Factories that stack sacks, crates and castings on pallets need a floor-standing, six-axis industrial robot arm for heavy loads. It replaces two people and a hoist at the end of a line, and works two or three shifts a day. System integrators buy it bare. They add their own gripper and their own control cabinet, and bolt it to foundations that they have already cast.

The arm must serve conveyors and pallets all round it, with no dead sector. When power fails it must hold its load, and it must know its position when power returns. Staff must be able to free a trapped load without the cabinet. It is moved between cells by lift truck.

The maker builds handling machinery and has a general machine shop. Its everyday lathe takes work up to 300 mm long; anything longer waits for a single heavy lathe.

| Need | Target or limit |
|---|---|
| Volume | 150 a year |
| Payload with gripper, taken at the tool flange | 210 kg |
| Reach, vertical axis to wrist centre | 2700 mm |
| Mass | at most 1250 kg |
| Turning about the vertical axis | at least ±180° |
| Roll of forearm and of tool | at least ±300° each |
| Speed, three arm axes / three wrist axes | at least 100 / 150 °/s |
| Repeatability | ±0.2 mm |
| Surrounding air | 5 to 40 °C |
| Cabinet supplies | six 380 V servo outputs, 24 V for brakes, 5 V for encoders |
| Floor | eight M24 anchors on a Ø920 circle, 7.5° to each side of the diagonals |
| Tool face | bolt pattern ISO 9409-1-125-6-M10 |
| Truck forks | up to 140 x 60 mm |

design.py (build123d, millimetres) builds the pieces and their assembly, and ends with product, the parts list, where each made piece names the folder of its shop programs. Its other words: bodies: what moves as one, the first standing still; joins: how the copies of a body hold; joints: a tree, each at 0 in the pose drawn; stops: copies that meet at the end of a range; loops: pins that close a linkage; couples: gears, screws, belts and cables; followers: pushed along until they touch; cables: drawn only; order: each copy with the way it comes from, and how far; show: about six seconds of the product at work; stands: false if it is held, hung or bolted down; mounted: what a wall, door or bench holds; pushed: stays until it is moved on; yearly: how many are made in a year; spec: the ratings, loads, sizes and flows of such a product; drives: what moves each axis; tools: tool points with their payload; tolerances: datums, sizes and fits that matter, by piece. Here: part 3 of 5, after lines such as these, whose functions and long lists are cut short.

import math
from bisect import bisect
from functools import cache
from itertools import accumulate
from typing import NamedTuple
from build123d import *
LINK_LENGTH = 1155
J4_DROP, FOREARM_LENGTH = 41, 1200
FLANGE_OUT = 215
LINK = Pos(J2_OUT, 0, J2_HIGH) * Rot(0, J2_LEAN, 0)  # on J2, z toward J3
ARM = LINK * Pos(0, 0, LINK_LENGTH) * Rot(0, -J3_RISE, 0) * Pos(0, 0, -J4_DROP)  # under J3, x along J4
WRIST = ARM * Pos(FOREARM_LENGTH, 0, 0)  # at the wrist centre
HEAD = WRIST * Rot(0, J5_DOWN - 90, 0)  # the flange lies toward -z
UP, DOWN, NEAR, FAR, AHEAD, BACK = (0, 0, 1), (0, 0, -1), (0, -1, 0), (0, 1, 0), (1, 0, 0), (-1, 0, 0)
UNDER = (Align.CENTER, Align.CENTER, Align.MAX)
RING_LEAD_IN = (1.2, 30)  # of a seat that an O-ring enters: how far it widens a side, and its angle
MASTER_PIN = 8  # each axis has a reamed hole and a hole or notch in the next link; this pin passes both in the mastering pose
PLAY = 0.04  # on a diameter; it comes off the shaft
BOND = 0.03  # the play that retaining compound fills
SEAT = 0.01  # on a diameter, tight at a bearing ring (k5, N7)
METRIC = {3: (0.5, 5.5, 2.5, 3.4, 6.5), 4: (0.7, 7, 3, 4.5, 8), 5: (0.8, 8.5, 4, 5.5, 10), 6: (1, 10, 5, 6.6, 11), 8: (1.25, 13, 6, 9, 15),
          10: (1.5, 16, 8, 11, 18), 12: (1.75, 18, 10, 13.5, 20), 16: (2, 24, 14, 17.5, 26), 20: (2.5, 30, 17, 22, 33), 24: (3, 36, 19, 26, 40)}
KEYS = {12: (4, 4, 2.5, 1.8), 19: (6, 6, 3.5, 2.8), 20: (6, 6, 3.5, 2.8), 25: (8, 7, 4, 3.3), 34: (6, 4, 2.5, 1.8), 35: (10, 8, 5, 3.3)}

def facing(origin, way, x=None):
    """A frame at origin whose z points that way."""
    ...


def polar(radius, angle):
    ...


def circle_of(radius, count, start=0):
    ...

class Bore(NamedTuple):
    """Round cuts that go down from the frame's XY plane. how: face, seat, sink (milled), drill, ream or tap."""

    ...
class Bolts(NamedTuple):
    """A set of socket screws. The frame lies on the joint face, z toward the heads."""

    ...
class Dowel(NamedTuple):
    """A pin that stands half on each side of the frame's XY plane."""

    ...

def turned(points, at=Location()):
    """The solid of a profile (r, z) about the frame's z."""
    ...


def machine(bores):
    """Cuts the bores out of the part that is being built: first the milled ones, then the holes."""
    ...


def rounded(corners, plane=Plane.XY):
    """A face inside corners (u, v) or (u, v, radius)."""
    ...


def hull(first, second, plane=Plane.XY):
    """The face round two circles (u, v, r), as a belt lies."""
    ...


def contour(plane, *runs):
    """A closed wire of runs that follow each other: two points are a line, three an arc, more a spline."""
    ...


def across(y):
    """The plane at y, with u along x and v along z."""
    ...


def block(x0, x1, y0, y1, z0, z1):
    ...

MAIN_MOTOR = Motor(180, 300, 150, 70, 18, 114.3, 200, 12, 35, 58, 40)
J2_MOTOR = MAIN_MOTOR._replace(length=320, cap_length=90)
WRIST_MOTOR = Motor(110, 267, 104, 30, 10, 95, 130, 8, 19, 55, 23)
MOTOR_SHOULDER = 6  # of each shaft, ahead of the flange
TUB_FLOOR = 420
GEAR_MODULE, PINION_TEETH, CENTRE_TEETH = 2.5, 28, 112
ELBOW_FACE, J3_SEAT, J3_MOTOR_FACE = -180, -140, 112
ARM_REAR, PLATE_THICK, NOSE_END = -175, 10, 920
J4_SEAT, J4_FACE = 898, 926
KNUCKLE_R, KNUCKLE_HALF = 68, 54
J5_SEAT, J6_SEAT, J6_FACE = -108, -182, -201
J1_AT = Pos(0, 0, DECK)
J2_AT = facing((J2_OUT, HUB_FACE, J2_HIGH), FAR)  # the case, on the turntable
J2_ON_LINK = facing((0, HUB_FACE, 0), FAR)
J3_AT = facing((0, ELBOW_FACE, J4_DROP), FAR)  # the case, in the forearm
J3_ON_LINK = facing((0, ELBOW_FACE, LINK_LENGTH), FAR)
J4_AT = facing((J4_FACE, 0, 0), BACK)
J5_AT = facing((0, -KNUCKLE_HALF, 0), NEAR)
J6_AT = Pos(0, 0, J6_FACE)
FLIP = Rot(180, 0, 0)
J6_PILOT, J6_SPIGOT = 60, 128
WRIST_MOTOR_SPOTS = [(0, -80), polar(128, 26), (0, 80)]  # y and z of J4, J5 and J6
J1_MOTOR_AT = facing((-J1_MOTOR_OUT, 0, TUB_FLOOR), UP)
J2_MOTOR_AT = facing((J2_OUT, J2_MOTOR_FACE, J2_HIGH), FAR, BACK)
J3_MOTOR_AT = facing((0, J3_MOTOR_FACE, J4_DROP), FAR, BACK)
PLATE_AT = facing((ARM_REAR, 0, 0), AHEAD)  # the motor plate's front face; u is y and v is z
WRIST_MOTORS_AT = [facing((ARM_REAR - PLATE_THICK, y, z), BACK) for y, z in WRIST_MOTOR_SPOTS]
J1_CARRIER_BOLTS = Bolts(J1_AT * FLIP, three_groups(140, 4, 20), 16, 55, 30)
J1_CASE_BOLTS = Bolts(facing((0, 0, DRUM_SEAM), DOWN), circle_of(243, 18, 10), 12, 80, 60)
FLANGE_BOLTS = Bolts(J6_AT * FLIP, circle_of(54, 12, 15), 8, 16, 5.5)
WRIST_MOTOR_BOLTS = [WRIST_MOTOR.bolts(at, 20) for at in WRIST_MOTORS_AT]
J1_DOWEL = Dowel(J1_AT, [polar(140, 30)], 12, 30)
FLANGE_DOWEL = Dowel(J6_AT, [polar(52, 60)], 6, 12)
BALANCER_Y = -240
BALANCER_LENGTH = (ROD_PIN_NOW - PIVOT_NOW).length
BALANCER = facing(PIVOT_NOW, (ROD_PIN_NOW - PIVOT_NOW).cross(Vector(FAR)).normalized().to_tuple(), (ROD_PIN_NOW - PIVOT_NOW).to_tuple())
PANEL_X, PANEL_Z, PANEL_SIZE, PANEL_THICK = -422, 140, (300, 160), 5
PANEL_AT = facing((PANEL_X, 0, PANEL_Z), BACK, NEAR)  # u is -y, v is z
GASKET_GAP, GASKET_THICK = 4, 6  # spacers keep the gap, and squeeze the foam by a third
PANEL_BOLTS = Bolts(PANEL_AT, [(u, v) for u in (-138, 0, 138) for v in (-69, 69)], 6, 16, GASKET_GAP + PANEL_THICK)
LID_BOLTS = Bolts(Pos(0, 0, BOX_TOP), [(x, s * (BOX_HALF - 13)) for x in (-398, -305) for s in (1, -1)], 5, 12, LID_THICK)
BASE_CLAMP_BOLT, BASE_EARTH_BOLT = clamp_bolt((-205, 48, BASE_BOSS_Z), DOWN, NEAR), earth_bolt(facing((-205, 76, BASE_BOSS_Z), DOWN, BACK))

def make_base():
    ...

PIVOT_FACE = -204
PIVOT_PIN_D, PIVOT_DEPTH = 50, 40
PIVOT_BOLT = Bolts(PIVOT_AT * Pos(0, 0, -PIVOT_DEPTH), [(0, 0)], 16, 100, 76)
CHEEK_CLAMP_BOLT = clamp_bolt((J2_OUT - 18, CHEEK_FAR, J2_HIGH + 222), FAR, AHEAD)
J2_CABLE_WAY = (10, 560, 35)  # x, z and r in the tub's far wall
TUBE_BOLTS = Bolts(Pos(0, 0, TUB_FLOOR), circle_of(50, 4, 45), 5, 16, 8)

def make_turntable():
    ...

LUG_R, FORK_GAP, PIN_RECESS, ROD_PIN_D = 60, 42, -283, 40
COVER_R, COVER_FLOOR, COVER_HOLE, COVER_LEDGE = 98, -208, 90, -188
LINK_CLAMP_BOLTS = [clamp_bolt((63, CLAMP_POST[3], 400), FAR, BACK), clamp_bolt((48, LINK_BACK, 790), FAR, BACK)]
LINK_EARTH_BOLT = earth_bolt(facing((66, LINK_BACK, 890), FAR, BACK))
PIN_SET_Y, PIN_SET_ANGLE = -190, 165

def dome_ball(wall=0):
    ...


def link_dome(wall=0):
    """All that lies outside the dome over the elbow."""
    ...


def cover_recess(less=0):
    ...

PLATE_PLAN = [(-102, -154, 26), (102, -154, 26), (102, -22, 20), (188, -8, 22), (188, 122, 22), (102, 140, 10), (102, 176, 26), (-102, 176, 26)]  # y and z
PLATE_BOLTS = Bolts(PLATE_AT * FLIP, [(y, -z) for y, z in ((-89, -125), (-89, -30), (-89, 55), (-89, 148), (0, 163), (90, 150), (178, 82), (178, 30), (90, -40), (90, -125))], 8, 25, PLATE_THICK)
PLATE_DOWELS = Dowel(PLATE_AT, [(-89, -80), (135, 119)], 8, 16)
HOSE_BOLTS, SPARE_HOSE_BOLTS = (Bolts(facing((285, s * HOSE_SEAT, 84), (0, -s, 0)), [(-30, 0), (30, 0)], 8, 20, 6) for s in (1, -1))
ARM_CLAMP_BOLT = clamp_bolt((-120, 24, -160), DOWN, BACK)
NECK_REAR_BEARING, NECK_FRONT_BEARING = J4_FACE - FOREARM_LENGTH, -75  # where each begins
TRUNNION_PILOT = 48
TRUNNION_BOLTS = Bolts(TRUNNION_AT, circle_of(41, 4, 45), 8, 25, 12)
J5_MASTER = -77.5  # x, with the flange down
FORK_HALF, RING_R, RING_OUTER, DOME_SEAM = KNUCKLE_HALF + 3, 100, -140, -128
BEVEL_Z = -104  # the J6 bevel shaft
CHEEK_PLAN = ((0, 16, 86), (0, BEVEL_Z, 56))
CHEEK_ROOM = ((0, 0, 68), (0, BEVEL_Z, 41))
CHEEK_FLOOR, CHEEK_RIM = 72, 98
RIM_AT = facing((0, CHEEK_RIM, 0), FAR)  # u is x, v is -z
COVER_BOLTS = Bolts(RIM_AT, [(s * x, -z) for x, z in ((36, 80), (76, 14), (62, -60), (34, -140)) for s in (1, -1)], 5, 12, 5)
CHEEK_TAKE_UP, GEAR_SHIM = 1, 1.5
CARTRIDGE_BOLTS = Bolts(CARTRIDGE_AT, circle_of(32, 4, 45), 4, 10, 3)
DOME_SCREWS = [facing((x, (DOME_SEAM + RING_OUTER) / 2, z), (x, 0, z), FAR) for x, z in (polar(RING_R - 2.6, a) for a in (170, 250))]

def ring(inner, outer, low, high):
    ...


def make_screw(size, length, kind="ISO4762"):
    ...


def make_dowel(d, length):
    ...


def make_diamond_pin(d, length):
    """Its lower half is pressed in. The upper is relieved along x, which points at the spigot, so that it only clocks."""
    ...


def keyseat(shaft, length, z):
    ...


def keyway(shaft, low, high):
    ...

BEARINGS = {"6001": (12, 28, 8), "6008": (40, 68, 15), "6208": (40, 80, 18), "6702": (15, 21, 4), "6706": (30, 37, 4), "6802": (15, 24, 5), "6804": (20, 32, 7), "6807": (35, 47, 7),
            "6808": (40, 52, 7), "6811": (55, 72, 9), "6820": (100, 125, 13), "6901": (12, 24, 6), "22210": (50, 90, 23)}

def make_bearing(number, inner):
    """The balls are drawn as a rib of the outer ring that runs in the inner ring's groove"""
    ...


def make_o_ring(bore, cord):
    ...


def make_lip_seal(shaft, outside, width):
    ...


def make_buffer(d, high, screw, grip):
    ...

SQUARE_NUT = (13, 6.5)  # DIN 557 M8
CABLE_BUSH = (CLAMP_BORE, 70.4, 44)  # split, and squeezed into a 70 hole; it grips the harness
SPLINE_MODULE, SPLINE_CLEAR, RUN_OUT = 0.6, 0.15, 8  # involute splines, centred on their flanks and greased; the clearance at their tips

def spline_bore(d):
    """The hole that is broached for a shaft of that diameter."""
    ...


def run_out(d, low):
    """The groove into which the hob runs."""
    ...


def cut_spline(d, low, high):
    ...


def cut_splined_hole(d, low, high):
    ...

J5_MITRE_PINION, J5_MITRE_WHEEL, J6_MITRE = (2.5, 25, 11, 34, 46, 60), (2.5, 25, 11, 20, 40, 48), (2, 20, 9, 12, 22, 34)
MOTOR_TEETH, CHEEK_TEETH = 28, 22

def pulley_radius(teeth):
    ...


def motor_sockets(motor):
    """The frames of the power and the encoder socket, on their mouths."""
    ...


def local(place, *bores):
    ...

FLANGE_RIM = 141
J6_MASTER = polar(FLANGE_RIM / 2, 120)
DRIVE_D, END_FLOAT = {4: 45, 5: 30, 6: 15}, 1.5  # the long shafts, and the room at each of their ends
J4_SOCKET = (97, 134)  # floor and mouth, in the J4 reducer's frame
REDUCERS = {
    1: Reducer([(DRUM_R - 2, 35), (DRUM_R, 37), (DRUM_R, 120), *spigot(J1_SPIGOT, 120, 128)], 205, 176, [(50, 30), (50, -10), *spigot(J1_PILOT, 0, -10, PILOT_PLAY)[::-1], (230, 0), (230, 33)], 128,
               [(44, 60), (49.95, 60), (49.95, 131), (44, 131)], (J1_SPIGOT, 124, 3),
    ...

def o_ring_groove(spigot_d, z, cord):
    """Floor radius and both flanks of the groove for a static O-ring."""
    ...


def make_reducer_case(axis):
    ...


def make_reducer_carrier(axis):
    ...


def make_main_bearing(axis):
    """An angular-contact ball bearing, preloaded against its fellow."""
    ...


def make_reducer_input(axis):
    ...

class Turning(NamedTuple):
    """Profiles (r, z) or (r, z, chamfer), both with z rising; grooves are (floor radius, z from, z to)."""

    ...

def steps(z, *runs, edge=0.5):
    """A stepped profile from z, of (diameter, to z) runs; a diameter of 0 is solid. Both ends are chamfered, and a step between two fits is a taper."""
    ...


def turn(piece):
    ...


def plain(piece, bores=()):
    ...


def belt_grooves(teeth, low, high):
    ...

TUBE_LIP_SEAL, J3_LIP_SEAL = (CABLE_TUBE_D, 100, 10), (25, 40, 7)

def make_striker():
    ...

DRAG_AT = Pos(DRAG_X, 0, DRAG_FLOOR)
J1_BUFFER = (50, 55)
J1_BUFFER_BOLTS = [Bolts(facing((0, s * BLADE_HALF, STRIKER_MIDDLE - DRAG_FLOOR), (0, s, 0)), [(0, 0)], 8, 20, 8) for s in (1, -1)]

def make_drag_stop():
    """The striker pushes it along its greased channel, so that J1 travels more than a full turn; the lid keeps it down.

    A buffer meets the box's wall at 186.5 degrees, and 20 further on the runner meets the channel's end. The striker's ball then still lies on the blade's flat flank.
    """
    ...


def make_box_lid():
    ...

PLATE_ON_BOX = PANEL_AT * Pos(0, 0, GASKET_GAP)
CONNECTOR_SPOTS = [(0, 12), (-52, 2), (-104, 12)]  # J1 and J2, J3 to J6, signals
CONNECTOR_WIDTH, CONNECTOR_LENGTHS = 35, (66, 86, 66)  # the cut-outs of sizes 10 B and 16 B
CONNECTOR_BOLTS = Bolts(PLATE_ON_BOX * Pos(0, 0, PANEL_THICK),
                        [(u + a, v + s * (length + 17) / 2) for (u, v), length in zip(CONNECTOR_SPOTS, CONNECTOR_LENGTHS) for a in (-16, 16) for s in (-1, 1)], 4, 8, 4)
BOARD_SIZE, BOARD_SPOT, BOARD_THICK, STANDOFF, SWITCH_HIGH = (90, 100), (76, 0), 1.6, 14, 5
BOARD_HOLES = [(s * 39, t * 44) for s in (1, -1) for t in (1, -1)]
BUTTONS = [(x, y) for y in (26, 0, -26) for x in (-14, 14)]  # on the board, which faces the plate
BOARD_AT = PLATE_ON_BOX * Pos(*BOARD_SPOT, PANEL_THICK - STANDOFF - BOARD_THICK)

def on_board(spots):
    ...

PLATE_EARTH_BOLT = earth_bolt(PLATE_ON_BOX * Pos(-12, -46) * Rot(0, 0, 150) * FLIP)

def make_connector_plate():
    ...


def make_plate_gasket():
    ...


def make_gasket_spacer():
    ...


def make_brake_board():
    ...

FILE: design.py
@cache
def make_connector(length):
    """Bulkhead housing with its insert, and the hood with its gland."""
    # The hood belongs to the cabinet's cable and comes off; it is drawn as one with the housing
    with BuildPart() as part:
        with BuildSketch():
            RectangleRounded(43, length + 27, 4)
            with GridLocations(32, length + 17, 2, 2):
                Circle(2.25, mode=Mode.SUBTRACT)
        extrude(amount=4)
        with BuildSketch():
            RectangleRounded(43, length + 7, 4)
        extrude(amount=80)
        with BuildSketch(Plane.YZ):  # the locking levers, between the screws
            with Locations((0, 30)):
                Trapezoid(length + 22, 50, 81, align=(Align.CENTER, Align.MIN))
        extrude(amount=11, both=True)
        with BuildSketch(Plane.YZ.offset(20), Plane.YZ.offset(-21.5)):  # the sunk panels in its sides
            with Locations((0, 56)):
                RectangleRounded(length - 8, 34, 2)
        extrude(amount=1.5, mode=Mode.SUBTRACT)
        with BuildSketch(Plane.XY.offset(80)):
            RegularPolygon(21, 6)
        extrude(amount=8)
        add(turned([(0, 88), (17, 88), (17, 94), (20, 94), (20, 104), (15, 112), (10, 112), (10, 100), (0, 100)]))
        Box(CONNECTOR_WIDTH - 2, length - 4, 16, align=UNDER)
    return part.part


def make_standoff():
    return plain(Turning([(2.1, 0), (2.1, STANDOFF)], [(1.5, 0), (1.5, STANDOFF)]))


def make_button_boot():
    """Its bead snaps behind the plate, and its plunger ends just over the switch on the board."""
    tip = SWITCH_HIGH + 0.5 - STANDOFF
    return plain(Turning([(4.8, -PANEL_THICK - 2), (5.5, -PANEL_THICK), (5.1, -PANEL_THICK), (5.1, 0), (7, 0), (7, 2), (4, 4)], [(3.8, -PANEL_THICK - 2), (3.8, 1), (2.2, 2), (2.2, tip), (0, tip), (0, 4)]))


def make_earth_lug():
    return plain(Turning([(5, 0), (5, 1)], [(2.65, 0), (2.65, 1)]))


# Along y of the forearm
J3_SHAFT_END, J3_SLEEVE, J3_KEY = -100, (44, J3_MOTOR_FACE - MOTOR_SHOULDER), (-80, 32)
J3_SHAFT = Turning(steps(J3_SHAFT_END, (25 - 0.02, J3_SLEEVE[0]), (52, J3_SLEEVE[1]), edge=1), steps(J3_SHAFT_END, (0, J3_MOTOR_FACE - MAIN_MOTOR.shaft_length - 0.5), (35, J3_SLEEVE[1]), edge=1))
J3_SLOT_END = 55


def make_j3_shaft():
    with BuildPart() as part:
        turn(J3_SHAFT)
        keyseat(25, J3_KEY[1], J3_KEY[0])
        with BuildSketch(Plane.YZ.offset(15)):
            with Locations((0, J3_SLOT_END + 40)):
                SlotOverall(80, KEYS[35][0] + 0.02, rotation=90)
        extrude(amount=15, mode=Mode.SUBTRACT)
    return part.part


COVER_WALL, COVER_GAP = 3.5, 1.2
HOOK, HOOK_LONG, HOOK_ARC, HOOK_SLOT = 0.8, 22, 22, 3  # barb, arm, and the degrees of arm and slots


def make_link_cover():
    """Flush with the dome; a spigot centres it, three posts stand on the floor, and three hooks snap behind the ledge.

    The hooks' backs slope at 45 degrees: they hold about 90 N, and let go when a blade in the seam prises the cover off.
    """
    # It opens the way to the J3 carrier's screws
    centre = facing((0, 0, 0), NEAR)
    r = COVER_HOLE / 2 - 0.2
    with BuildPart() as part:
        with Locations((0, 0, -LINK_LENGTH)):
            add(cover_recess(COVER_GAP) - link_dome())
            add(dome_ball(COVER_WALL), mode=Mode.SUBTRACT)
        ledge, tip = -COVER_LEDGE, r + 0.2 + HOOK
        spigot = turned([(r - 3, ledge - 6), (r - 0.6, ledge - 6), (r, ledge - 3), (r, 340), (r - 3, 340)])
        post = ring(3, 6, -COVER_FLOOR, 340).moved(Pos(78, 0))
        slot, hook = (revolve(Face(Wire.make_polygon([(x, 0, z) for x, z in profile])), Axis.Z, arc, mode=Mode.PRIVATE).solid().moved(Rot(0, 0, -arc / 2)) for profile, arc in (
            ([(r - 4, ledge - 7), (r + 1, ledge - 7), (r + 1, ledge + HOOK_LONG), (r - 4, ledge + HOOK_LONG)], HOOK_ARC + 2 * HOOK_SLOT),
            ([(r - 3, ledge - 6), (r - 0.6, ledge - 6), (tip, ledge - 1.6), (tip, ledge - HOOK - 0.2), (r, ledge), (r, ledge + HOOK_LONG), (r - 3, ledge + HOOK_LONG)], HOOK_ARC)))
        thirds = [centre * Rot(0, 0, 30 + 120 * k) for k in range(3)]
        inside = dome_ball(COVER_WALL / 2).moved(Pos(0, 0, -LINK_LENGTH))
        add([spigot.moved(centre) & inside, *[post.moved(at) & inside for at in thirds]])
        add([slot.moved(at) for at in thirds], mode=Mode.SUBTRACT)
        add([hook.moved(at) for at in thirds])
    return part.part


# ---------------------------------------------------------------- the wrist drives behind the elbow, in the motor plate's frame
BELT_PLANES = (33.5, 17.5, 1.5)  # where the teeth of J4, J5 and J6 begin
TEETH_LONG, PULLEY_D, PULLEY_RIM, RIM_THICK = 13.5, 2 * pulley_radius(MOTOR_TEETH), 76, 1.5
P4, P5, P6 = BELT_PLANES
# Each motor pulley seats on its shaft's shoulder and has its rim behind, so that it goes into its belt teeth first.
HUB_FROM, HUB_TO = MOTOR_SHOULDER - PLATE_THICK, P5 + TEETH_LONG

MOTOR_PULLEYS = {axis: Turning(steps(HUB_FROM, (36, plane - RIM_THICK), (PULLEY_RIM, plane), (PULLEY_D, plane + TEETH_LONG), *[(36, HUB_TO)] * (axis == 6)),
                               steps(HUB_FROM, (WRIST_MOTOR.shaft, max(HUB_TO, plane + TEETH_LONG)))) for axis, plane in zip((4, 5, 6), BELT_PLANES)}
PULLEY_SET_SCREWS = {axis: Bore("tap", facing((18, 0, z), AHEAD), 5, 6, through=True) for axis, z in ((4, 14), (5, 9), (6, 23))}

# Each centre pulley runs in two spaced bearings: J4 in the bracket, J5 in the hub of J4, and J6 between the plate and the hub of J5.
BRACKET_Z, J6_TAIL, J5_FRONT = (50, 100), -6.5, 79
SOCKETS = {4: (90, 122), 5: (86, 113), 6: (28, 50)}  # floor and mouth of their splined holes; they differ in depth, so that the shafts engage one after another
CHIP_ROOM = 3


def chip_room(axis, low):
    """The groove in which the broach ends."""
    return DRIVE_D[axis] / 2 + 2 * SPLINE_CLEAR, low, low + CHIP_ROOM


def centre_turning(axis, plane, hub, bore, tail=()):
    floor, mouth = SOCKETS[axis]
    start = J6_TAIL if tail else plane
    *inside, (r, z, _) = steps(start, *bore, (spline_bore(DRIVE_D[axis]), mouth))
    return Turning(steps(start, *tail, (PULLEY_D, plane + TEETH_LONG), (PULLEY_RIM, plane + TEETH_LONG + RIM_THICK), *hub), [*inside, (r, z, 1.5)], [], [chip_room(axis, floor)])


CENTRE_PULLEYS = {
    4: centre_turning(4, P4, [(59.5, BRACKET_Z[0]), (55 - BOND, BRACKET_Z[1]), (54.5, SOCKETS[4][1])], [(52 + BOND, P4 + 7), (48.5, J5_FRONT - 1), (47, J5_FRONT + 8), (40, SOCKETS[4][0])]),
    5: centre_turning(5, P5, [(43.5, P4), (40 + SEAT, P4 + 7), (38.5, J5_FRONT), (35 + SEAT, J5_FRONT + 7), (34.6, SOCKETS[5][1])], [(32 + BOND, P5 + 7), (29, P5 + 10), (24, SOCKETS[5][0])]),
    6: centre_turning(6, P6, [(23.5, P5), (20 + SEAT, P5 + 7), (19.6, SOCKETS[6][1])], [(0, SOCKETS[6][0])], tail=[(20 + SEAT, J6_TAIL + 7), (23.5, P6)])}
J6_PULLEY_VENT = Bore("drill", facing((0, 0, J6_TAIL), DOWN), 8, SOCKETS[6][0] - J6_TAIL, through=True)  # lets the air out as the greased bar goes in


def motor_pulley(axis):
    plane = BELT_PLANES[axis - 4]
    with BuildPart() as part:
        turn(MOTOR_PULLEYS[axis])
        belt_grooves(MOTOR_TEETH, plane, plane + TEETH_LONG)
        keyway(WRIST_MOTOR.shaft, HUB_FROM, BRACKET_Z[0])
        machine([PULLEY_SET_SCREWS[axis]])
    return part.part


def make_j4_motor_pulley():
    return motor_pulley(4)


def make_j5_motor_pulley():
    return motor_pulley(5)


def make_j6_motor_pulley():
    return motor_pulley(6)


def centre_pulley(axis, bores=()):
    plane, (floor, mouth) = BELT_PLANES[axis - 4], SOCKETS[axis]
    with BuildPart() as part:
        turn(CENTRE_PULLEYS[axis])
        belt_grooves(MOTOR_TEETH, plane, plane + TEETH_LONG)
        cut_splined_hole(DRIVE_D[axis], floor + CHIP_ROOM, mouth)
        machine(bores)
    return part.part


def make_j4_pulley():
    return centre_pulley(4)


def make_j5_pulley():
    return centre_pulley(5)


def make_j6_pulley():
    return centre_pulley(6, [J6_PULLEY_VENT])


BRACKET_LEG = [(52, -92, 5), (75, -92, 5), (75, -24, 5), (52, -24, 5)]
BRACKET_BOLTS = Bolts(PLATE_AT * FLIP, [(65, 34), (65, 82)], 8, 25, PLATE_THICK)
BRACKET_DOWELS = Dowel(PLATE_AT, [(65, -47), (65, -69)], 6, 16)
BRACKET_PLAN = [(-41, -25, 35), (45, -92, 5), (75, -92, 5), (75, -15, 20), (30, 43, 30), (-41, 43, 41)]
BRACKET_BORES = [Bore("seat", facing((0, 0, BRACKET_Z[0]), DOWN), 72 - SEAT, 9), Bore("sink", facing((0, 0, BRACKET_Z[0] + 9), DOWN), 68, BRACKET_Z[1] - BRACKET_Z[0] - 18),
                 Bore("seat", Pos(0, 0, BRACKET_Z[1]), 72 - SEAT, 9), *local(PLATE_AT, BRACKET_BOLTS.tapped(), BRACKET_DOWELS.above())]
WAVE_WASHER = (13.6, 15.8, 1.5)  # behind the rearmost bearing, which slides; it preloads the pulleys' bearings against their shoulders
# Each motor slides so far either way to tension its belt; its screws go through slots into square nuts, which lie in pockets.
BELT_TAKE_UP, MOTOR_SLIDES = 2, (90, 0, 90)
NUT_POCKET, SCREW_SLOT = (SQUARE_NUT[0] + 2 * BELT_TAKE_UP + 4, SQUARE_NUT[0] + 0.4, 2), (METRIC[8][3] + 2 * BELT_TAKE_UP, METRIC[8][3], 2)
NUTS_AT = [[Pos(y + u, z + v) * Rot(0, 0, slide) for u, v in WRIST_MOTOR_BOLTS[0].spots] for (y, z), slide in zip(WRIST_MOTOR_SPOTS, MOTOR_SLIDES)]
# The forearm's first dowel places the plate
FIRST_DOWEL, SECOND_DOWEL = (Vector(spot) for spot in PLATE_DOWELS.spots)
DOWEL_SLOT = Bore("sink", PLATE_AT * Pos(SECOND_DOWEL) * Rot(0, 0, -(SECOND_DOWEL - FIRST_DOWEL).get_angle(Vector(FAR))), PLATE_DOWELS.d + PLAY / 2, PLATE_THICK, travel=1)
MOTOR_PLATE_BORES = local(
    PLATE_AT, Bore("seat", PLATE_AT, 32, WAVE_WASHER[2] - J6_TAIL), Bore("sink", PLATE_AT, WRIST_MOTOR.pilot + 2 * BELT_TAKE_UP, PLATE_THICK, WRIST_MOTOR_SPOTS), DOWEL_SLOT,
    *[dowel.below()._replace(depth=PLATE_THICK, through=True) for dowel in (PLATE_DOWELS._replace(spots=PLATE_DOWELS.spots[:1]), BRACKET_DOWELS)], PLATE_BOLTS.cleared(), BRACKET_BOLTS.cleared())


def make_motor_plate():
    with BuildPart() as part:
        extrude(rounded(PLATE_PLAN), amount=PLATE_THICK, dir=DOWN)
        for size, depth in ((NUT_POCKET, SQUARE_NUT[1]), (SCREW_SLOT, PLATE_THICK)):
            with BuildSketch():
                with Locations(*sum(NUTS_AT, [])):
                    RectangleRounded(*size)
            extrude(amount=-depth, mode=Mode.SUBTRACT)
        machine(MOTOR_PLATE_BORES)
    return part.part


def make_bearing_bracket():
    with BuildPart() as part:
        extrude(rounded(BRACKET_PLAN, Plane.XY.offset(BRACKET_Z[0])), amount=BRACKET_Z[1] - BRACKET_Z[0], dir=UP)
        extrude(rounded(BRACKET_LEG), amount=BRACKET_Z[0], dir=UP)
        machine(BRACKET_BORES)
    return part.part


# The three long shafts are splined and pointed at both ends. The inner two are ground, and each runs in the next on two ball bearings in rubber sleeves,
# so that the set whirls only above 7000 rpm.
J5_SOCKET, J6_SHAFT_END = -246, -226  # the floor of the one and the end of the other, from the wrist centre
DRIVE_BORES, SPLINE_LONG, SPLINE_POINT = {4: 39, 5: 24, 6: 0}, {4: 38, 5: 30, 6: 24}, 1.5
DRIVE_ENDS = {axis: (SOCKETS[axis][0] + END_FLOAT, front - ARM_REAR - END_FLOAT) for axis, front in ((4, J4_FACE - J4_SOCKET[0]), (5, FOREARM_LENGTH + J5_SOCKET), (6, FOREARM_LENGTH + J6_SHAFT_END))}
STEADIES = (420, 780)
SLEEVE_SQUEEZE = 0.2  # on each diameter
SLEEVES = {axis: (BEARINGS[number][1] - SLEEVE_SQUEEZE, DRIVE_BORES[axis - 1] + SLEEVE_SQUEEZE, BEARINGS[number][2]) for axis, number in ((5, "6706"), (6, "6702"))}


@cache
def make_sleeve(axis):
    """Its lips embrace the bearing's outer ring."""
    (bore, outside, width), lip, deep = SLEEVES[axis], 1.5, 0.7
    with BuildPart() as part:
        add(turned([(bore / 2 - deep, -lip), (outside / 2, -lip, 0.5), (outside / 2, width + lip, 0.5), (bore / 2 - deep, width + lip)]))
        add(ring(0, bore / 2, 0, width), mode=Mode.SUBTRACT)
    return part.part


def drive_turning(axis):
    d, (low, high), long = DRIVE_D[axis], DRIVE_ENDS[axis], SPLINE_LONG[axis]
    return Turning(steps(low, (d - PLAY * (axis > 4), high), edge=SPLINE_POINT), [(DRIVE_BORES[axis] / 2, z) for z in (low, high)], [run_out(d, low + long), run_out(d, high - long - RUN_OUT)])


def drive_shaft(axis):
    low, high = DRIVE_ENDS[axis]
    with BuildPart() as part:
        turn(drive_turning(axis))
        for z in (low, high - SPLINE_LONG[axis]):
            cut_spline(DRIVE_D[axis], z, z + SPLINE_LONG[axis])
    return part.part


def make_j4_tube():
    return drive_shaft(4)


def make_j5_tube():
    return drive_shaft(5)


def make_j6_bar():
    return drive_shaft(6)


HOSE_RING_PLAN = [(-50, -18, 10), (50, -18, 10), (50, 22, 6), (42, 40, 20), (42, 118, 16), (-8, 124, 30), (-44, 104, 20), (-44, 40, 20), (-50, 22, 6)]
HOSE_RING_STEP, HOSE_RING_DEEP, HOSE_RING_EYE = 44, 12, (-1, 80, 64)
HOSE_RING_BORES = [Bore("sink", Pos(*HOSE_RING_EYE[:2], HOSE_BOLTS.grip), HOSE_RING_EYE[2], HOSE_BOLTS.grip + HOSE_RING_DEEP), HOSE_BOLTS.cleared().within(HOSE_BOLTS.at),
                   Bore("sink", facing((42, 72, (HOSE_BOLTS.grip - HOSE_RING_DEEP) / 2), AHEAD, DOWN), 8, 4, travel=18)]


def make_hose_ring():
    """Leads the user's tool lines along the forearm."""
    with BuildPart() as part:
        extrude(rounded(HOSE_RING_PLAN, Plane.XY.offset(HOSE_BOLTS.grip)), amount=HOSE_BOLTS.grip + HOSE_RING_DEEP, dir=DOWN)
        add(block(-60, 60, -30, HOSE_RING_STEP, -HOSE_RING_DEEP, 0), mode=Mode.SUBTRACT)
        machine(HOSE_RING_BORES)
    return part.part


# ---------------------------------------------------------------- inside the wrist, measured from its centre
J6_REAR_BEARING, J6_FRONT_BEARING = -197, -J6_MITRE[5] - 6
NECK_SEAL, J6_SHAFT_SEAL, CROSS_SEAL = (45, 68, 8), (15, 24, 5), (12, 24, 6)  # they keep the oil in the knuckle, and the grease in the head
NECK_SEAL_Z, J6_SHAFT_SEAL_Z = NECK_FRONT_BEARING - 11, J6_FRONT_BEARING - 7
J5_SHAFT = Turning(steps(NECK_REAR_BEARING, (40 + SEAT, NECK_REAR_BEARING + 18), (50, NECK_SEAL_Z - 4), (NECK_SEAL[0], NECK_FRONT_BEARING), (40 + SEAT, NECK_FRONT_BEARING + 15), (34 - BOND, -J6_MITRE[5])),
                   [(spline_bore(DRIVE_D[5]) / 2, NECK_REAR_BEARING, 1.5), (spline_bore(DRIVE_D[5]) / 2, J5_SOCKET), (12.25, J5_SOCKET), (12.25, J6_REAR_BEARING - 2),
                    (12 - SEAT / 2, J6_REAR_BEARING - 1), *steps(J6_REAR_BEARING, (24 - SEAT, J6_REAR_BEARING + 5), (21, J6_SHAFT_SEAL_Z), (24 - SEAT, -J6_MITRE[5]))[1:]], [], [chip_room(5, J5_SOCKET - CHIP_ROOM)])
J5_SHAFT_KEY = (-51, 16)
COUPLING_Z = (J6_SHAFT_END - 19, J6_SHAFT_END + 19)
COUPLING = Turning(steps(COUPLING_Z[0], (21, COUPLING_Z[1])), steps(COUPLING_Z[0], (spline_bore(DRIVE_D[6]), COUPLING_Z[1]), edge=1.5))
J6_SHAFT = Turning(steps(J6_SHAFT_END, (DRIVE_D[6] - PLAY, J6_REAR_BEARING - 2), (15 + SEAT, J6_REAR_BEARING + 5), (18, J6_SHAFT_SEAL_Z - 3), (J6_SHAFT_SEAL[0], J6_FRONT_BEARING),
                         (12 + SEAT, -J6_MITRE[5]), (12 - BOND, -17)), [], [run_out(DRIVE_D[6], COUPLING_Z[1])])
MITRE_KEY = (25.5, 14)
CROSS_SHAFT_Z, CROSS_BEARINGS, CHEEK_PULLEY_Y = (17, 97), (J6_MITRE[5], 67), 75
CROSS_SHAFT = Turning(steps(CROSS_SHAFT_Z[0], (12 - BOND, CROSS_BEARINGS[0]), (12 + SEAT, CHEEK_PULLEY_Y), (12 - BOND, CROSS_SHAFT_Z[1])))
CROSS_KEYS, CROSS_SEAL_Z = (MITRE_KEY[0], 86), CROSS_BEARINGS[0] + 14.5
CHEEK_PULLEY_TEETH = (4.5, 18)
CHEEK_PULLEY = Turning(steps(0, (16.8, 3), (60, 4.5), (2 * pulley_radius(CHEEK_TEETH), 18), (16.8, 22.5), edge=0.3), steps(0, (12, 22.5), edge=0.3))
BEARING_PAIR = steps(CROSS_BEARINGS[0], (28 - SEAT, CROSS_BEARINGS[0] + 8), (24, CROSS_BEARINGS[1]), (28 - SEAT, CHEEK_PULLEY_Y))
TRUNNION = Turning(steps(CROSS_BEARINGS[0], (TRUNNION_PILOT - PLAY, KNUCKLE_HALF), (100 + SEAT, CHEEK_FLOOR), (106, CHEEK_PULLEY_Y)), BEARING_PAIR)
CARTRIDGE = Turning(steps(CROSS_BEARINGS[0], (TRUNNION_PILOT - PLAY, CHEEK_FLOOR - 4), (76, CHEEK_PULLEY_Y)), BEARING_PAIR)
CROSS_AT, BEVEL_AT = facing((0, 0, 0), FAR), facing((0, 0, BEVEL_Z), FAR)
TRUNNION_BORES = local(CROSS_AT, TRUNNION_BOLTS.sunk(9), TRUNNION_BOLTS.cleared())
CARTRIDGE_BORES = [bore._replace(how="sink", travel=CHEEK_TAKE_UP) for bore in local(BEVEL_AT, CARTRIDGE_BOLTS.sunk(4), CARTRIDGE_BOLTS.cleared())]


def make_j5_shaft():
    with BuildPart() as part:
        turn(J5_SHAFT)
        keyseat(34, J5_SHAFT_KEY[1], J5_SHAFT_KEY[0])
        cut_splined_hole(DRIVE_D[5], NECK_REAR_BEARING, J5_SOCKET - CHIP_ROOM)
    return part.part


def make_coupling():
    with BuildPart() as part:
        turn(COUPLING)
        cut_splined_hole(DRIVE_D[6], *COUPLING_Z)
    return part.part


def make_j6_shaft():
    with BuildPart() as part:
        turn(J6_SHAFT)
        keyseat(12, MITRE_KEY[1], -MITRE_KEY[0])
        cut_spline(DRIVE_D[6], J6_SHAFT_END, COUPLING_Z[1])
    return part.part


@cache
def make_cross_shaft():
    with BuildPart() as part:
        turn(CROSS_SHAFT)
        for z in CROSS_KEYS:
            keyseat(12, MITRE_KEY[1], z)
    return part.part


@cache
def make_cheek_pulley():
    with BuildPart() as part:
        turn(CHEEK_PULLEY)
        belt_grooves(CHEEK_TEETH, *CHEEK_PULLEY_TEETH)
        keyway(12, 0, 23)
    return part.part


def make_trunnion():
    return plain(TRUNNION, TRUNNION_BORES)


def make_cartridge():
    return plain(CARTRIDGE, CARTRIDGE_BORES)


CHEEK_COVER_THICK, CHEEK_COVER_POCKET, CHEEK_COVER_EDGE = 11, 6, 1.5
COVER_PLAN, COVER_ROOM = ([(x, -z, r) for x, z, r in plan] for plan in (CHEEK_PLAN, CHEEK_ROOM))
CHEEK_COVER_BORES = local(RIM_AT, COVER_BOLTS.sunk(CHEEK_COVER_THICK - COVER_BOLTS.grip), COVER_BOLTS.cleared(),
                          Bore("drill", RIM_AT * Pos(J5_MASTER, 0, CHEEK_COVER_THICK), MASTER_PIN + 0.5, CHEEK_COVER_THICK, through=True))


def make_cheek_cover():
    with BuildPart() as part:
        extrude(hull(*COVER_PLAN), amount=CHEEK_COVER_THICK, dir=UP)
        chamfer(part.edges().group_by(Axis.Z)[-1], CHEEK_COVER_EDGE)
        extrude(hull(*COVER_ROOM), amount=CHEEK_COVER_POCKET, dir=UP, mode=Mode.SUBTRACT)
        machine(CHEEK_COVER_BORES)
    return part.part


# The dome's own z runs from its crown's inside toward its rim.
DOME_WALL, DOME_CROWN, DOME_KNUCKLE = 2.5, 142, 10
DOME_INSIDE = RING_R - DOME_WALL
DOME_ANGLE = math.degrees(math.asin((DOME_INSIDE - DOME_KNUCKLE) / (DOME_CROWN - DOME_KNUCKLE)))
DOME_SPRING = DOME_CROWN - (DOME_CROWN - DOME_KNUCKLE) * math.cos(math.radians(DOME_ANGLE))
DOME_DEPTH = DOME_SPRING + 12
DOME_AT = facing((0, DOME_SEAM - 0.2 - DOME_DEPTH, 0), FAR)
DOME_BOLTS = [Bolts(at, [(0, 0)], 4, 8, 2.6) for at in DOME_SCREWS]
DOME_BORES = [Bore("drill", DOME_AT.inverse() * b.heads()[0], METRIC[4][3], 4, through=True) for b in DOME_BOLTS]


def dome_arcs(out=0, count=3):
    """Points on the crown and on the knuckle."""
    crown = [(x, DOME_CROWN + z) for x, z in (polar(DOME_CROWN + out, -90 + DOME_ANGLE * k / (count - 1)) for k in range(count))]
    knuckle = [(DOME_INSIDE - DOME_KNUCKLE + x, DOME_SPRING + z) for x, z in (polar(DOME_KNUCKLE + out, (DOME_ANGLE - 90) * (1 - k / (count - 1))) for k in range(count))]
    return crown, knuckle


def make_dome():
    (a, b), (c, d) = dome_arcs(), dome_arcs(DOME_WALL)
    rim = [b[-1], (DOME_INSIDE, DOME_DEPTH), (RING_R, DOME_DEPTH), d[-1]]
    with BuildPart() as part:
        revolve(Face(contour(Plane.XZ, a, b, *map(list, zip(rim, rim[1:])), d[::-1], c[::-1], [c[0], a[0]])), Axis.Z)
        machine(DOME_BORES)
    return part.part


# In the head's frame. Threads, 80 H7 recess and blind dowel hole are those of ISO 9409-1-125-6-M10. The rim centres nothing: it is the robot's own, not the standard's 160.
# A tool's screw that is too long meets the carrier, which turns with the flange, so that these threads fit
TOOL_FACE = facing((0, 0, -FLANGE_OUT), DOWN)
FLANGE_THICK = FLANGE_OUT + J6_FACE
TOOL_FLANGE = Turning(steps(-FLANGE_OUT, (FLANGE_RIM, J6_FACE)), steps(-FLANGE_OUT, (80, 6 - FLANGE_OUT), (0, J6_FACE - 3), (J6_PILOT, J6_FACE)))
TOOL_FLANGE_BORES = [Bore("sink", facing((*J6_MASTER, -FLANGE_OUT), DOWN), MASTER_PIN, FLANGE_THICK), FLANGE_BOLTS.sunk(FLANGE_THICK - FLANGE_BOLTS.grip), FLANGE_BOLTS.cleared(),
                     Bore("tap", TOOL_FACE, 10, FLANGE_THICK, circle_of(62.5, 6, 30), through=True), Bore("ream", TOOL_FACE, 10, 10, [(62.5, 0)]), FLANGE_DOWEL.below()]


def make_tool_flange():
    return plain(TOOL_FLANGE, TOOL_FLANGE_BORES)


# ---------------------------------------------------------------- counterbalance; round pieces have z along the barrel, from the pivot
ALONG_BARREL = BALANCER * facing((0, 0, 0), AHEAD, UP)
EYE_R, EYE_HALF, BARREL_FROM, BARREL_TO = 63, 35, 76, 462
BARREL_D, BARREL_BORE, ROD_D, PORT_X = 70, 60, 35, 395
EYE_PLAN = [(-EYE_R, -EYE_R, EYE_R), (26, -EYE_R, EYE_R), (BARREL_FROM, -37), (BARREL_FROM, 37), (26, EYE_R, EYE_R), (-EYE_R, EYE_R, EYE_R)]
EYE_AT = BALANCER * facing((0, 0, 0), NEAR)  # z toward the cap
PIVOT_BEARING_Z = -11.5
CAP_SET_SCREW = Bore("tap", facing((0, -EYE_R, 28), NEAR), 5, 19, through=True)  # from below
EYE_BORES = [Bore("seat", Pos(0, 0, EYE_HALF), 90 - SEAT, EYE_HALF - PIVOT_BEARING_Z), Bore("sink", Pos(0, 0, PIVOT_BEARING_Z), 80, EYE_HALF + PIVOT_BEARING_Z), CAP_SET_SCREW,
             Bore("drill", facing((BARREL_FROM, -20, 0), AHEAD), 4, 20), Bore("drill", facing((60, -20, -EYE_HALF), DOWN), 4, EYE_HALF + 2)]  # the last two vent the barrel
# No oil reaches a weld: the gland's bush seals in the barrel's bore, and a sleeve with two O-rings bridges the joint under each manifold.
PORT_D, PORT_SLEEVE_TOP, PORT_PLUG = (10, 12), 46, 14
PORT_SEALS = [(PORT_D[0], 32.2, 1.5), (PORT_D[1], 42, 1.5)]
PORT_SLEEVE = Turning(steps(BARREL_BORE / 2 + 0.3, (PORT_D[0] - PLAY, BARREL_D / 2), (PORT_D[1] - PLAY, PORT_SLEEVE_TOP), edge=0.2), steps(BARREL_BORE / 2 + 0.3, (5, PORT_SLEEVE_TOP), edge=0.2),
                      [o_ring_groove(*seal) for seal in PORT_SEALS])
BARREL_PORTS = [Bore("ream", facing((s * BARREL_D / 2, 0, PORT_X), (s, 0, 0)), PORT_D[0], 7, through=True) for s in (1, -1)]
# Each ring enters its bore over a lead-in, and the upper one passes the manifold's cross holes in a relief.
PORT_MOUTH, PORT_RELIEF = 11.4, (12.5, 38)
BARREL_LEAD_INS = [port._replace(how="seat", d=PORT_MOUTH - 2 * RING_LEAD_IN[0], sealed=True) for port in BARREL_PORTS]
BARREL_MOUTH = Bore("seat", Pos(0, 0, BARREL_TO), BARREL_BORE, 5, sealed=True)
GLAND_Z, GLAND_THREAD, GLAND_PITCH, COLLAR_THREAD_Z, GLAND_BUSH_Z = (428, 486), 92, 2, (431, 447), (438, 476)
BUSH_SEAL, ROD_SEAL, WIPER, PISTON_SEAL = (BARREL_BORE, 450, 3), (21.5, 463, 470), (20.5, 479, 483), (25, 110, 118)
BUSH_FLOOR, BUSH_GROOVE_FROM, BACK_UP_Z = o_ring_groove(*BUSH_SEAL)
BACK_UP = (2 * BUSH_FLOOR, BARREL_BORE, 1.4)  # the ring on the O-ring's dry side, which closes the gap behind it
COLLAR_TO = BARREL_TO - 4  # it is welded at both ends
GLAND_COLLAR = Turning(steps(COLLAR_THREAD_Z[0], (GLAND_THREAD, COLLAR_THREAD_Z[1]), (86 - PLAY, COLLAR_TO), edge=1.2), steps(COLLAR_THREAD_Z[0], (BARREL_D + 0.2, COLLAR_TO)))
GLAND_BUSH = Turning(steps(GLAND_BUSH_Z[0], (BARREL_BORE - PLAY, BARREL_TO), (84, GLAND_BUSH_Z[1]), edge=1), steps(GLAND_BUSH_Z[0], (ROD_D + 0.08, GLAND_BUSH_Z[1])),
                     [(BUSH_FLOOR, BUSH_GROOVE_FROM, BACK_UP_Z + BACK_UP[2])], [ROD_SEAL])
GLAND = Turning(steps(GLAND_Z[0], (112, GLAND_Z[1]), edge=1), steps(GLAND_Z[0], (GLAND_THREAD, 451), (86, GLAND_BUSH_Z[1]), (ROD_D + 1, GLAND_Z[1])), [], [(46.5, COLLAR_THREAD_Z[1], 451), WIPER])
SPANNER_HOLE = Bore("drill", facing((0, -56, 472), NEAR), 8, 8)  # for a hook spanner
SEAL_SQUEEZE = 0.6
PISTON_Z, ROD_START, ROD_END = (82, 127), 115, 494
PISTON_RING, PISTON_RING_Z = (34, 2.5), 121  # seals the piston on the rod: bore and cord
# One end of the rod enters the piston's O-ring, the other the rod seal and wiper: each has a lead-in to ISO 3601-2 with both edges rounded
ROD_LEAD_IN, ROD_LEAD_ANGLE, ROD_TIP_ROUND, ROD_BLEND = 2.5, 20, 0.5, 2
ROD_TIP_R = ROD_D / 2 - ROD_LEAD_IN * math.tan(math.radians(ROD_LEAD_ANGLE))
ROD_PROFILE = [(0, ROD_START), (ROD_TIP_R, ROD_START, ROD_TIP_ROUND), (ROD_D / 2, ROD_START + ROD_LEAD_IN, ROD_BLEND),
               (ROD_D / 2, ROD_END - ROD_LEAD_IN, ROD_BLEND), (ROD_TIP_R, ROD_END, ROD_TIP_ROUND), (0, ROD_END)]
PISTON = Turning(steps(PISTON_Z[0], (BARREL_BORE - 0.08, PISTON_Z[1]), edge=1), steps(PISTON_Z[0], (33, PISTON_Z[0] + 21), (22, ROD_START), (ROD_D + PLAY, PISTON_Z[1])), [PISTON_SEAL],
                 [(PISTON_RING[0] / 2 + PISTON_RING[1], PISTON_RING_Z - 1.7, PISTON_RING_Z + 1.7)])
PISTON_BOLT = Bolts(facing((0, 0, ROD_START), DOWN), [(0, 0)], 20, 40, 12)
STUD_LENGTH, STUD_IN_ROD, NUT_HIGH = 75, 35, 12  # M24
ROD_BORES = [PISTON_BOLT.tapped(), Bore("tap", Pos(0, 0, ROD_END), 24, STUD_IN_ROD + 6)]
ROD_EYE_AT = EYE_AT * Pos(BALANCER_LENGTH, 0, 0)
ROD_EYE_R, ROD_EYE_HALF, ROD_EYE_SHANK, BALL_HALF = 42, 18, round(BALANCER_LENGTH - ROD_END - NUT_HIGH), 16.5
ROD_EYE_PLAN = [(ROD_EYE_R, -ROD_EYE_R, ROD_EYE_R), (ROD_EYE_R, ROD_EYE_R, ROD_EYE_R), (-8, ROD_EYE_R, ROD_EYE_R), (-ROD_EYE_SHANK, 28, 3), (-ROD_EYE_SHANK, -28, 3), (-8, -ROD_EYE_R, ROD_EYE_R)]
ROD_EYE_BORES = [Bore("seat", Pos(0, 0, ROD_EYE_HALF), 62 + BOND, ROD_EYE_HALF + BALL_HALF), Bore("sink", Pos(0, 0, -BALL_HALF), 57, ROD_EYE_HALF - BALL_HALF),
                 Bore("tap", facing((-ROD_EYE_SHANK, 0, 0), BACK), 24, STUD_LENGTH - STUD_IN_ROD - NUT_HIGH + 5)]
SPLAY = 24
MANIFOLD_PLAN, MANIFOLD_HALF = [(362, 27.5), (418, 27.5), (418, 88), (378, 88), (362, 52)], 21
ACCUMULATOR_AT = facing((370, 0, 70), (-polar(1, SPLAY)[0], 0, polar(1, SPLAY)[1]), FAR)
MANIFOLD_PLUGS = [Pos(PORT_X, 0, 88), facing((PORT_X, MANIFOLD_HALF, 58), FAR)]
MANIFOLD_BORES = [Bore("tap", ACCUMULATOR_AT, 18, 16, pitch=1.5), Bore("drill", ACCUMULATOR_AT, 8, 28), Bore("tap", MANIFOLD_PLUGS[1], 10, 9, pitch=1), Bore("drill", MANIFOLD_PLUGS[1], 6, 22)]
SLEEVE_BORES = [Bore("ream", MANIFOLD_PLUGS[0], PORT_D[1], 56, through=True), Bore("drill", MANIFOLD_PLUGS[0], *PORT_RELIEF), Bore("tap", MANIFOLD_PLUGS[0], PORT_PLUG, 10, pitch=1.5),
                Bore("seat", MANIFOLD_PLUGS[0] * Pos(0, 0, -PORT_RELIEF[1]), PORT_RELIEF[0] - 2 * RING_LEAD_IN[0], 5, sealed=True)]
BONDED_SEALS = {18: (18.7, 26, 1.5), PORT_PLUG: (14.7, 22, 1.5), 10: (10.7, 16, 1.5)}  # by thread; one lies under all that is screwed into a manifold
ON_SEAL = Pos(0, 0, 1.5)
# The pivot pin and its spacer have z from the floor of the pin's hole, the rod pin from the outer face of its head.
PIVOT_INNER = PIVOT_DEPTH + PIVOT_FACE - BALANCER_Y + PIVOT_BEARING_Z
PIVOT_PIN_END = PIVOT_BOLT.grip + 20
PIVOT_PIN = Turning(steps(0.3, (PIVOT_PIN_D - 0.02, PIVOT_INNER + 23), (62, PIVOT_PIN_END), edge=1), steps(0.3, (17.5, PIVOT_BOLT.grip), (26, PIVOT_PIN_END)))
PIVOT_SPACER = Turning(steps(PIVOT_DEPTH, (62, PIVOT_INNER)), steps(PIVOT_DEPTH, (PIVOT_PIN_D + 0.1, PIVOT_INNER)))
CAP_GROOVE = (43, *[CAP_SET_SCREW.at.position.Z + side * 2.6 for side in (-1, 1)])
PIVOT_CAP = Turning(steps(PIVOT_BEARING_Z + 23, (90 - 2 * PLAY, EYE_HALF)), steps(PIVOT_BEARING_Z + 23, (80, EYE_HALF - 5), (0, EYE_HALF)), [CAP_GROOVE])
PIN_GROOVE = 17  # the set screw stands in it
ROD_PIN_PIECE = Turning(steps(-132.5, (ROD_PIN_D - PLAY, -8), (71.8, 0), edge=1), [], [(PIN_GROOVE, PIN_RECESS - PIN_SET_Y - 6.2, PIN_RECESS - PIN_SET_Y + 6.2)])


def make_rear_eye():
    with BuildPart() as part:
        extrude(rounded(EYE_PLAN), amount=EYE_HALF, both=True)
        machine(EYE_BORES)
    return part.part


def make_barrel():
    with BuildPart() as part:
        add(ring(BARREL_BORE / 2, BARREL_D / 2, BARREL_FROM, BARREL_TO))
        machine([BARREL_MOUTH, *BARREL_LEAD_INS, *BARREL_PORTS])
    return part.part


def make_piston_rod():
    with BuildPart() as part:
        revolve(rounded(ROD_PROFILE, Plane.XZ), Axis.Z)
        machine(ROD_BORES)
    return part.part


def make_rod_eye():
    with BuildPart() as part:
        extrude(rounded(ROD_EYE_PLAN), amount=ROD_EYE_HALF, both=True)
        machine(ROD_EYE_BORES)
    return part.part


@cache
def make_manifold():
    with BuildPart() as part:
        extrude(rounded(MANIFOLD_PLAN, across(0)), amount=MANIFOLD_HALF, both=True)
        Cylinder(BARREL_D / 2 + 0.1, 1000, rotation=(0, 90, 0), mode=Mode.SUBTRACT)
        machine(MANIFOLD_BORES + SLEEVE_BORES)
    return part.part


def make_gland_collar():
    return plain(GLAND_COLLAR)


def make_gland_bush():
    return plain(GLAND_BUSH)


@cache
def make_port_sleeve():
    return plain(PORT_SLEEVE)


def make_gland():
    return plain(GLAND, [SPANNER_HOLE])


def make_piston():
    return plain(PISTON)


def make_pivot_pin():
    return plain(PIVOT_PIN)


def make_pivot_spacer():
    return plain(PIVOT_SPACER)


def make_pivot_cap():
    return plain(PIVOT_CAP)


def make_rod_pin():
    return plain(ROD_PIN_PIECE)


@cache
def make_accumulator():
    """A diaphragm accumulator with its port M18 x 1.5 below z = 0 and the gas valve's cap on top."""
    shell = [(9, -14), (9, 0), (16, 0), (16, 18), (40, 18), (44, 22), (44, 30), (57, 54), (62, 82), (58, 114), (42, 140), (28, 150), (25, 164), (15, 166), (15, 180), (10, 184)]
    return plain(Turning(shell, [(4, -14), (4, 25), (37, 27), (51, 56), (56, 82), (52, 112), (37, 136), (0, 146), (0, 184)]))


def make_gauge():
    return plain(Turning([(5, -8), (5, 0), (8, 0), (8, 10), (20, 12), (20, 30), (18, 32)]))


def make_seal_ring(floor, low, high, sliding):
    """A U-cup with its lips toward +z, between the floor of its groove and the face that it slides on."""
    way, width = math.copysign(1, sliding - floor), high - low
    with BuildPart() as part:
        add(turned([(floor, 0), (sliding, 0), (sliding, 0.45 * width), (sliding + way * SEAL_SQUEEZE, 0.8 * width), (sliding - way * 0.8, 0.9 * width),
                    (sliding - way * 1.3, 0.3 * width), (floor + way * 1.1, 0.3 * width), (floor + way * 0.9, width), (floor, width)]))
    return part.part


def make_eye_bearing(inner):
    # ISO 12240-1 series W, bore 40; its sphere is drawn as a cylinder
    if inner:
        return plain(Turning([(23, -20), (23, -BALL_HALF), (26.5, -12), (26.5, 12), (23, BALL_HALF), (23, 20)], [(ROD_PIN_D / 2, -20), (ROD_PIN_D / 2, 20)]))
    return plain(Turning([(31, -BALL_HALF), (31, BALL_HALF)], [(26.55, -BALL_HALF), (26.55, BALL_HALF)]))


def make_stud():
    return plain(Turning([(12, -STUD_LENGTH, 0.6), (12, 0)]))


def make_lock_nut():
    with BuildPart() as part:
        with BuildSketch():
            RegularPolygon(18, 6, major_radius=False)
            Circle(12, mode=Mode.SUBTRACT)
        extrude(amount=NUT_HIGH)
        add(turned([(0, 0), (18, 0), (20.8, 2.2), (20.8, NUT_HIGH - 2.2), (18, NUT_HIGH), (0, NUT_HIGH)]), mode=Mode.INTERSECT)
    return part.part


# ---------------------------------------------------------------- where the pieces go
HALF_TURN, OTHER_SIDE = Rot(0, 0, 180), Rot(180, 0, 0)
J3_SHAFT_AT = ARM * facing((0, 0, J4_DROP), FAR, BACK)

DRIVE_AT, NECK_AT = ARM * PLATE_AT, WRIST * facing((0, 0, 0), AHEAD)
MESH = 180 / J6_MITRE[1]  # half a pitch
NECK_GEARS_AT = WRIST * facing((0, 0, 0), BACK)
CROSS_SHAFTS_AT = [WRIST * facing((0, 0, 0), FAR, BACK) * Rot(0, 0, MESH), HEAD * facing((0, 0, BEVEL_Z), FAR, DOWN)]
J6_GEAR_AT = HEAD * facing((0, 0, BEVEL_Z), DOWN, FAR) * Rot(0, 0, MESH)
CHEEK_BELT_Y = CHEEK_PULLEY_Y + sum(CHEEK_PULLEY_TEETH) / 2
MOTOR_PULLEYS_AT = {axis: DRIVE_AT * Pos(spot) for axis, spot in zip((4, 5, 6), WRIST_MOTOR_SPOTS)}
BELTS_AT = [DRIVE_AT * Pos(0, 0, plane + TEETH_LONG / 2) * Rot(0, 0, math.degrees(math.atan2(z, y))) for (y, z), plane in zip(WRIST_MOTOR_SPOTS, BELT_PLANES)]
BELT_SPANS = [round(math.hypot(*spot)) for spot in WRIST_MOTOR_SPOTS]
MOTORS = [(MAIN_MOTOR, J1_MOTOR_AT), (J2_MOTOR, J2_MOTOR_AT), (MAIN_MOTOR, ARM * J3_MOTOR_AT), *[(WRIST_MOTOR, ARM * at) for at in WRIST_MOTORS_AT]]
PLUGS_AT = [[place * at for at in motor_sockets(motor)] for motor, place in MOTORS]
CASES_AT = {1: J1_AT, 2: J2_AT, 3: ARM * J3_AT, 4: ARM * J4_AT, 5: HEAD * J5_AT, 6: HEAD * J6_AT}
CARRIERS_AT = {1: J1_AT, 2: LINK * J2_ON_LINK, 3: LINK * J3_ON_LINK, 4: ARM * J4_AT, 5: WRIST * J5_AT, 6: HEAD * J6_AT}
CLAMPS = [(Location(), BASE_CLAMP_BOLT), (Location(), CHEEK_CLAMP_BOLT), *[(LINK, bolts) for bolts in LINK_CLAMP_BOLTS], (ARM, ARM_CLAMP_BOLT)]
EARTHS = [(Location(), PLATE_EARTH_BOLT), (Location(), BASE_EARTH_BOLT), (LINK, LINK_EARTH_BOLT)]
CLAMPS_AT, EARTHS_AT = ([place * bolts.at for place, bolts in sets] for sets in (CLAMPS, EARTHS))
CABLE_BUSHES_AT = [Pos(0, 0, TUB_FLOOR + TUBE_BOLTS.grip - CABLE_BUSH[2]), facing((J2_CABLE_WAY[0], 84, J2_CABLE_WAY[1]), FAR)]
MANIFOLDS_AT = [BALANCER, BALANCER * OTHER_SIDE]
PORTS_AT = [at * Pos(PORT_X, 0, 0) for at in MANIFOLDS_AT]
CONNECTORS_AT = [PLATE_ON_BOX * Pos(u, v, PANEL_THICK) for u, v in CONNECTOR_SPOTS]
BOARD_BOLTS = Bolts(BOARD_AT * Pos(0, 0, BOARD_THICK) * FLIP, BOARD_HOLES, 3, 6, BOARD_THICK)
BEARINGS_AT = {
    "22210": [EYE_AT * Pos(0, 0, PIVOT_BEARING_Z)], "6820": [WRIST * CROSS_AT * Pos(0, 0, CHEEK_FLOOR - 13)], "6001": [at * Pos(0, 0, z) for at in CROSS_SHAFTS_AT for z in CROSS_BEARINGS],
    **{number: [DRIVE_AT * Pos(0, 0, z) for z in places] for number, places in (
        ("6804", (J6_TAIL, P5)), ("6808", [P4]), ("6807", [J5_FRONT]), ("6811", (BRACKET_Z[0], BRACKET_Z[1] - BEARINGS["6811"][2])), ("6706", STEADIES), ("6702", STEADIES))},
    **{number: [NECK_AT * Pos(0, 0, z)] for number, z in (("6208", NECK_REAR_BEARING), ("6008", NECK_FRONT_BEARING), ("6802", J6_REAR_BEARING), ("6901", J6_FRONT_BEARING))}}
INNER, OUTER = True, False


def screws(bolts, place=Location(), kind="ISO4762"):
    return [place * at * make_screw(bolts.size, bolts.length, kind) for at in bolts.heads()]


def dowels(dowel, place=Location()):
    return [place * at * make_dowel(dowel.d, dowel.length) for at in dowel.places()]


def diamond_pins(dowel, place=Location(), turn=Location()):
    return [place * dowel.at * Pos(x, y) * Rot(0, 0, math.degrees(math.atan2(y, x))) * turn * Pos(0, 0, -dowel.length / 2) * make_diamond_pin(dowel.d, dowel.length) for x, y in dowel.spots]


def on_spots(feature, piece, place=Location(), high=0):
    return [place * feature.at * Pos(x, y, high) * piece for x, y in feature.spots]


def rings(number, inner):
    return [at * make_bearing(number, inner) for at in BEARINGS_AT[number]]


def main_bearings(axis):
    return [CARRIERS_AT[axis] * Pos(0, 0, low) * make_main_bearing(axis) for low, _ in REDUCERS[axis].races()]


def o_ring_bore(spigot_d, z, cord):
    return round(2 * o_ring_groove(spigot_d, z, cord)[0], 1)


def o_ring(place, spigot_d, z, cord):
    return place * Pos(0, 0, z) * make_o_ring(o_ring_bore(spigot_d, z, cord), cord)


def taper_plugs(place, mouths):
    return [place * at * Pos(0, 0, -3.5) * make_screw(10, 8, "ISO4026") for at in mouths]


def buffers(place, size, sets):
    return [place * bolts.at * make_buffer(*size, bolts.size, bolts.grip) for bolts in sets]


if __name__ == "__main__":
    assembly = Compound(children=[
        Location() * make_base(),  # Base-1
        DRAG_AT * make_drag_stop(),  # Drag stop-1
        *buffers(DRAG_AT, J1_BUFFER, J1_BUFFER_BOLTS),  # J1 buffer
        *[screw for bolts in J1_BUFFER_BOLTS for screw in screws(bolts, DRAG_AT)],  # J1 buffer screw
        LID_BOLTS.at * make_box_lid(),  # Box lid-1
        *screws(LID_BOLTS, kind="ISO10642"),  # Lid screw
        PANEL_AT * Pos(0, 0, (GASKET_GAP - GASKET_THICK) / 2) * make_plate_gasket(),  # Plate gasket-1
        *on_spots(PANEL_BOLTS, make_gasket_spacer()),  # Gasket spacer
        PLATE_ON_BOX * make_connector_plate(),  # Connector plate-1
        *screws(PANEL_BOLTS),  # Connector plate screw
        CONNECTORS_AT[0] * make_connector(CONNECTOR_LENGTHS[0]),  # Power connector-1
        CONNECTORS_AT[1] * make_connector(CONNECTOR_LENGTHS[1]),  # Arm connector-1
        CONNECTORS_AT[2] * make_connector(CONNECTOR_LENGTHS[2]),  # Signal connector-1
        *screws(CONNECTOR_BOLTS),  # Connector screw
        BOARD_AT * make_brake_board(),  # Brake board-1
        *[BOARD_AT * Pos(x, y, BOARD_THICK) * make_standoff() for x, y in BOARD_HOLES],  # Standoff
        *screws(BOARD_BOLTS),  # Board screw
        *[PLATE_ON_BOX * Pos(u, v, PANEL_THICK) * make_button_boot() for u, v in on_board(BUTTONS)],  # Button boot
        *[at * make_earth_lug() for at in EARTHS_AT],  # Earth lug
        *[screw for place, bolts in EARTHS for screw in screws(bolts, place)],  # Earth screw
        CASES_AT[1] * make_reducer_case(1),  # J1 reducer case-1
        CARRIERS_AT[1] * make_reducer_carrier(1),  # J1 reducer carrier-1
        J1_AT * Rot(0, 0, 180 / CENTRE_TEETH) * make_reducer_input(1),  # J1 reducer input-1
        *main_bearings(1),  # J1 main bearing
        o_ring(CASES_AT[1], *REDUCERS[1].seal),  # J1 O-ring-1
        J1_AT * make_lip_seal(*TUBE_LIP_SEAL),  # Tube lip seal-1
        *screws(J1_CARRIER_BOLTS),  # J1 carrier screw
        *screws(J1_CASE_BOLTS),  # J1 case screw
        *diamond_pins(J1_DOWEL),  # J1 dowel
        Location() * make_turntable(),  # Turntable-1
        Location() * make_striker(),  # Striker-1
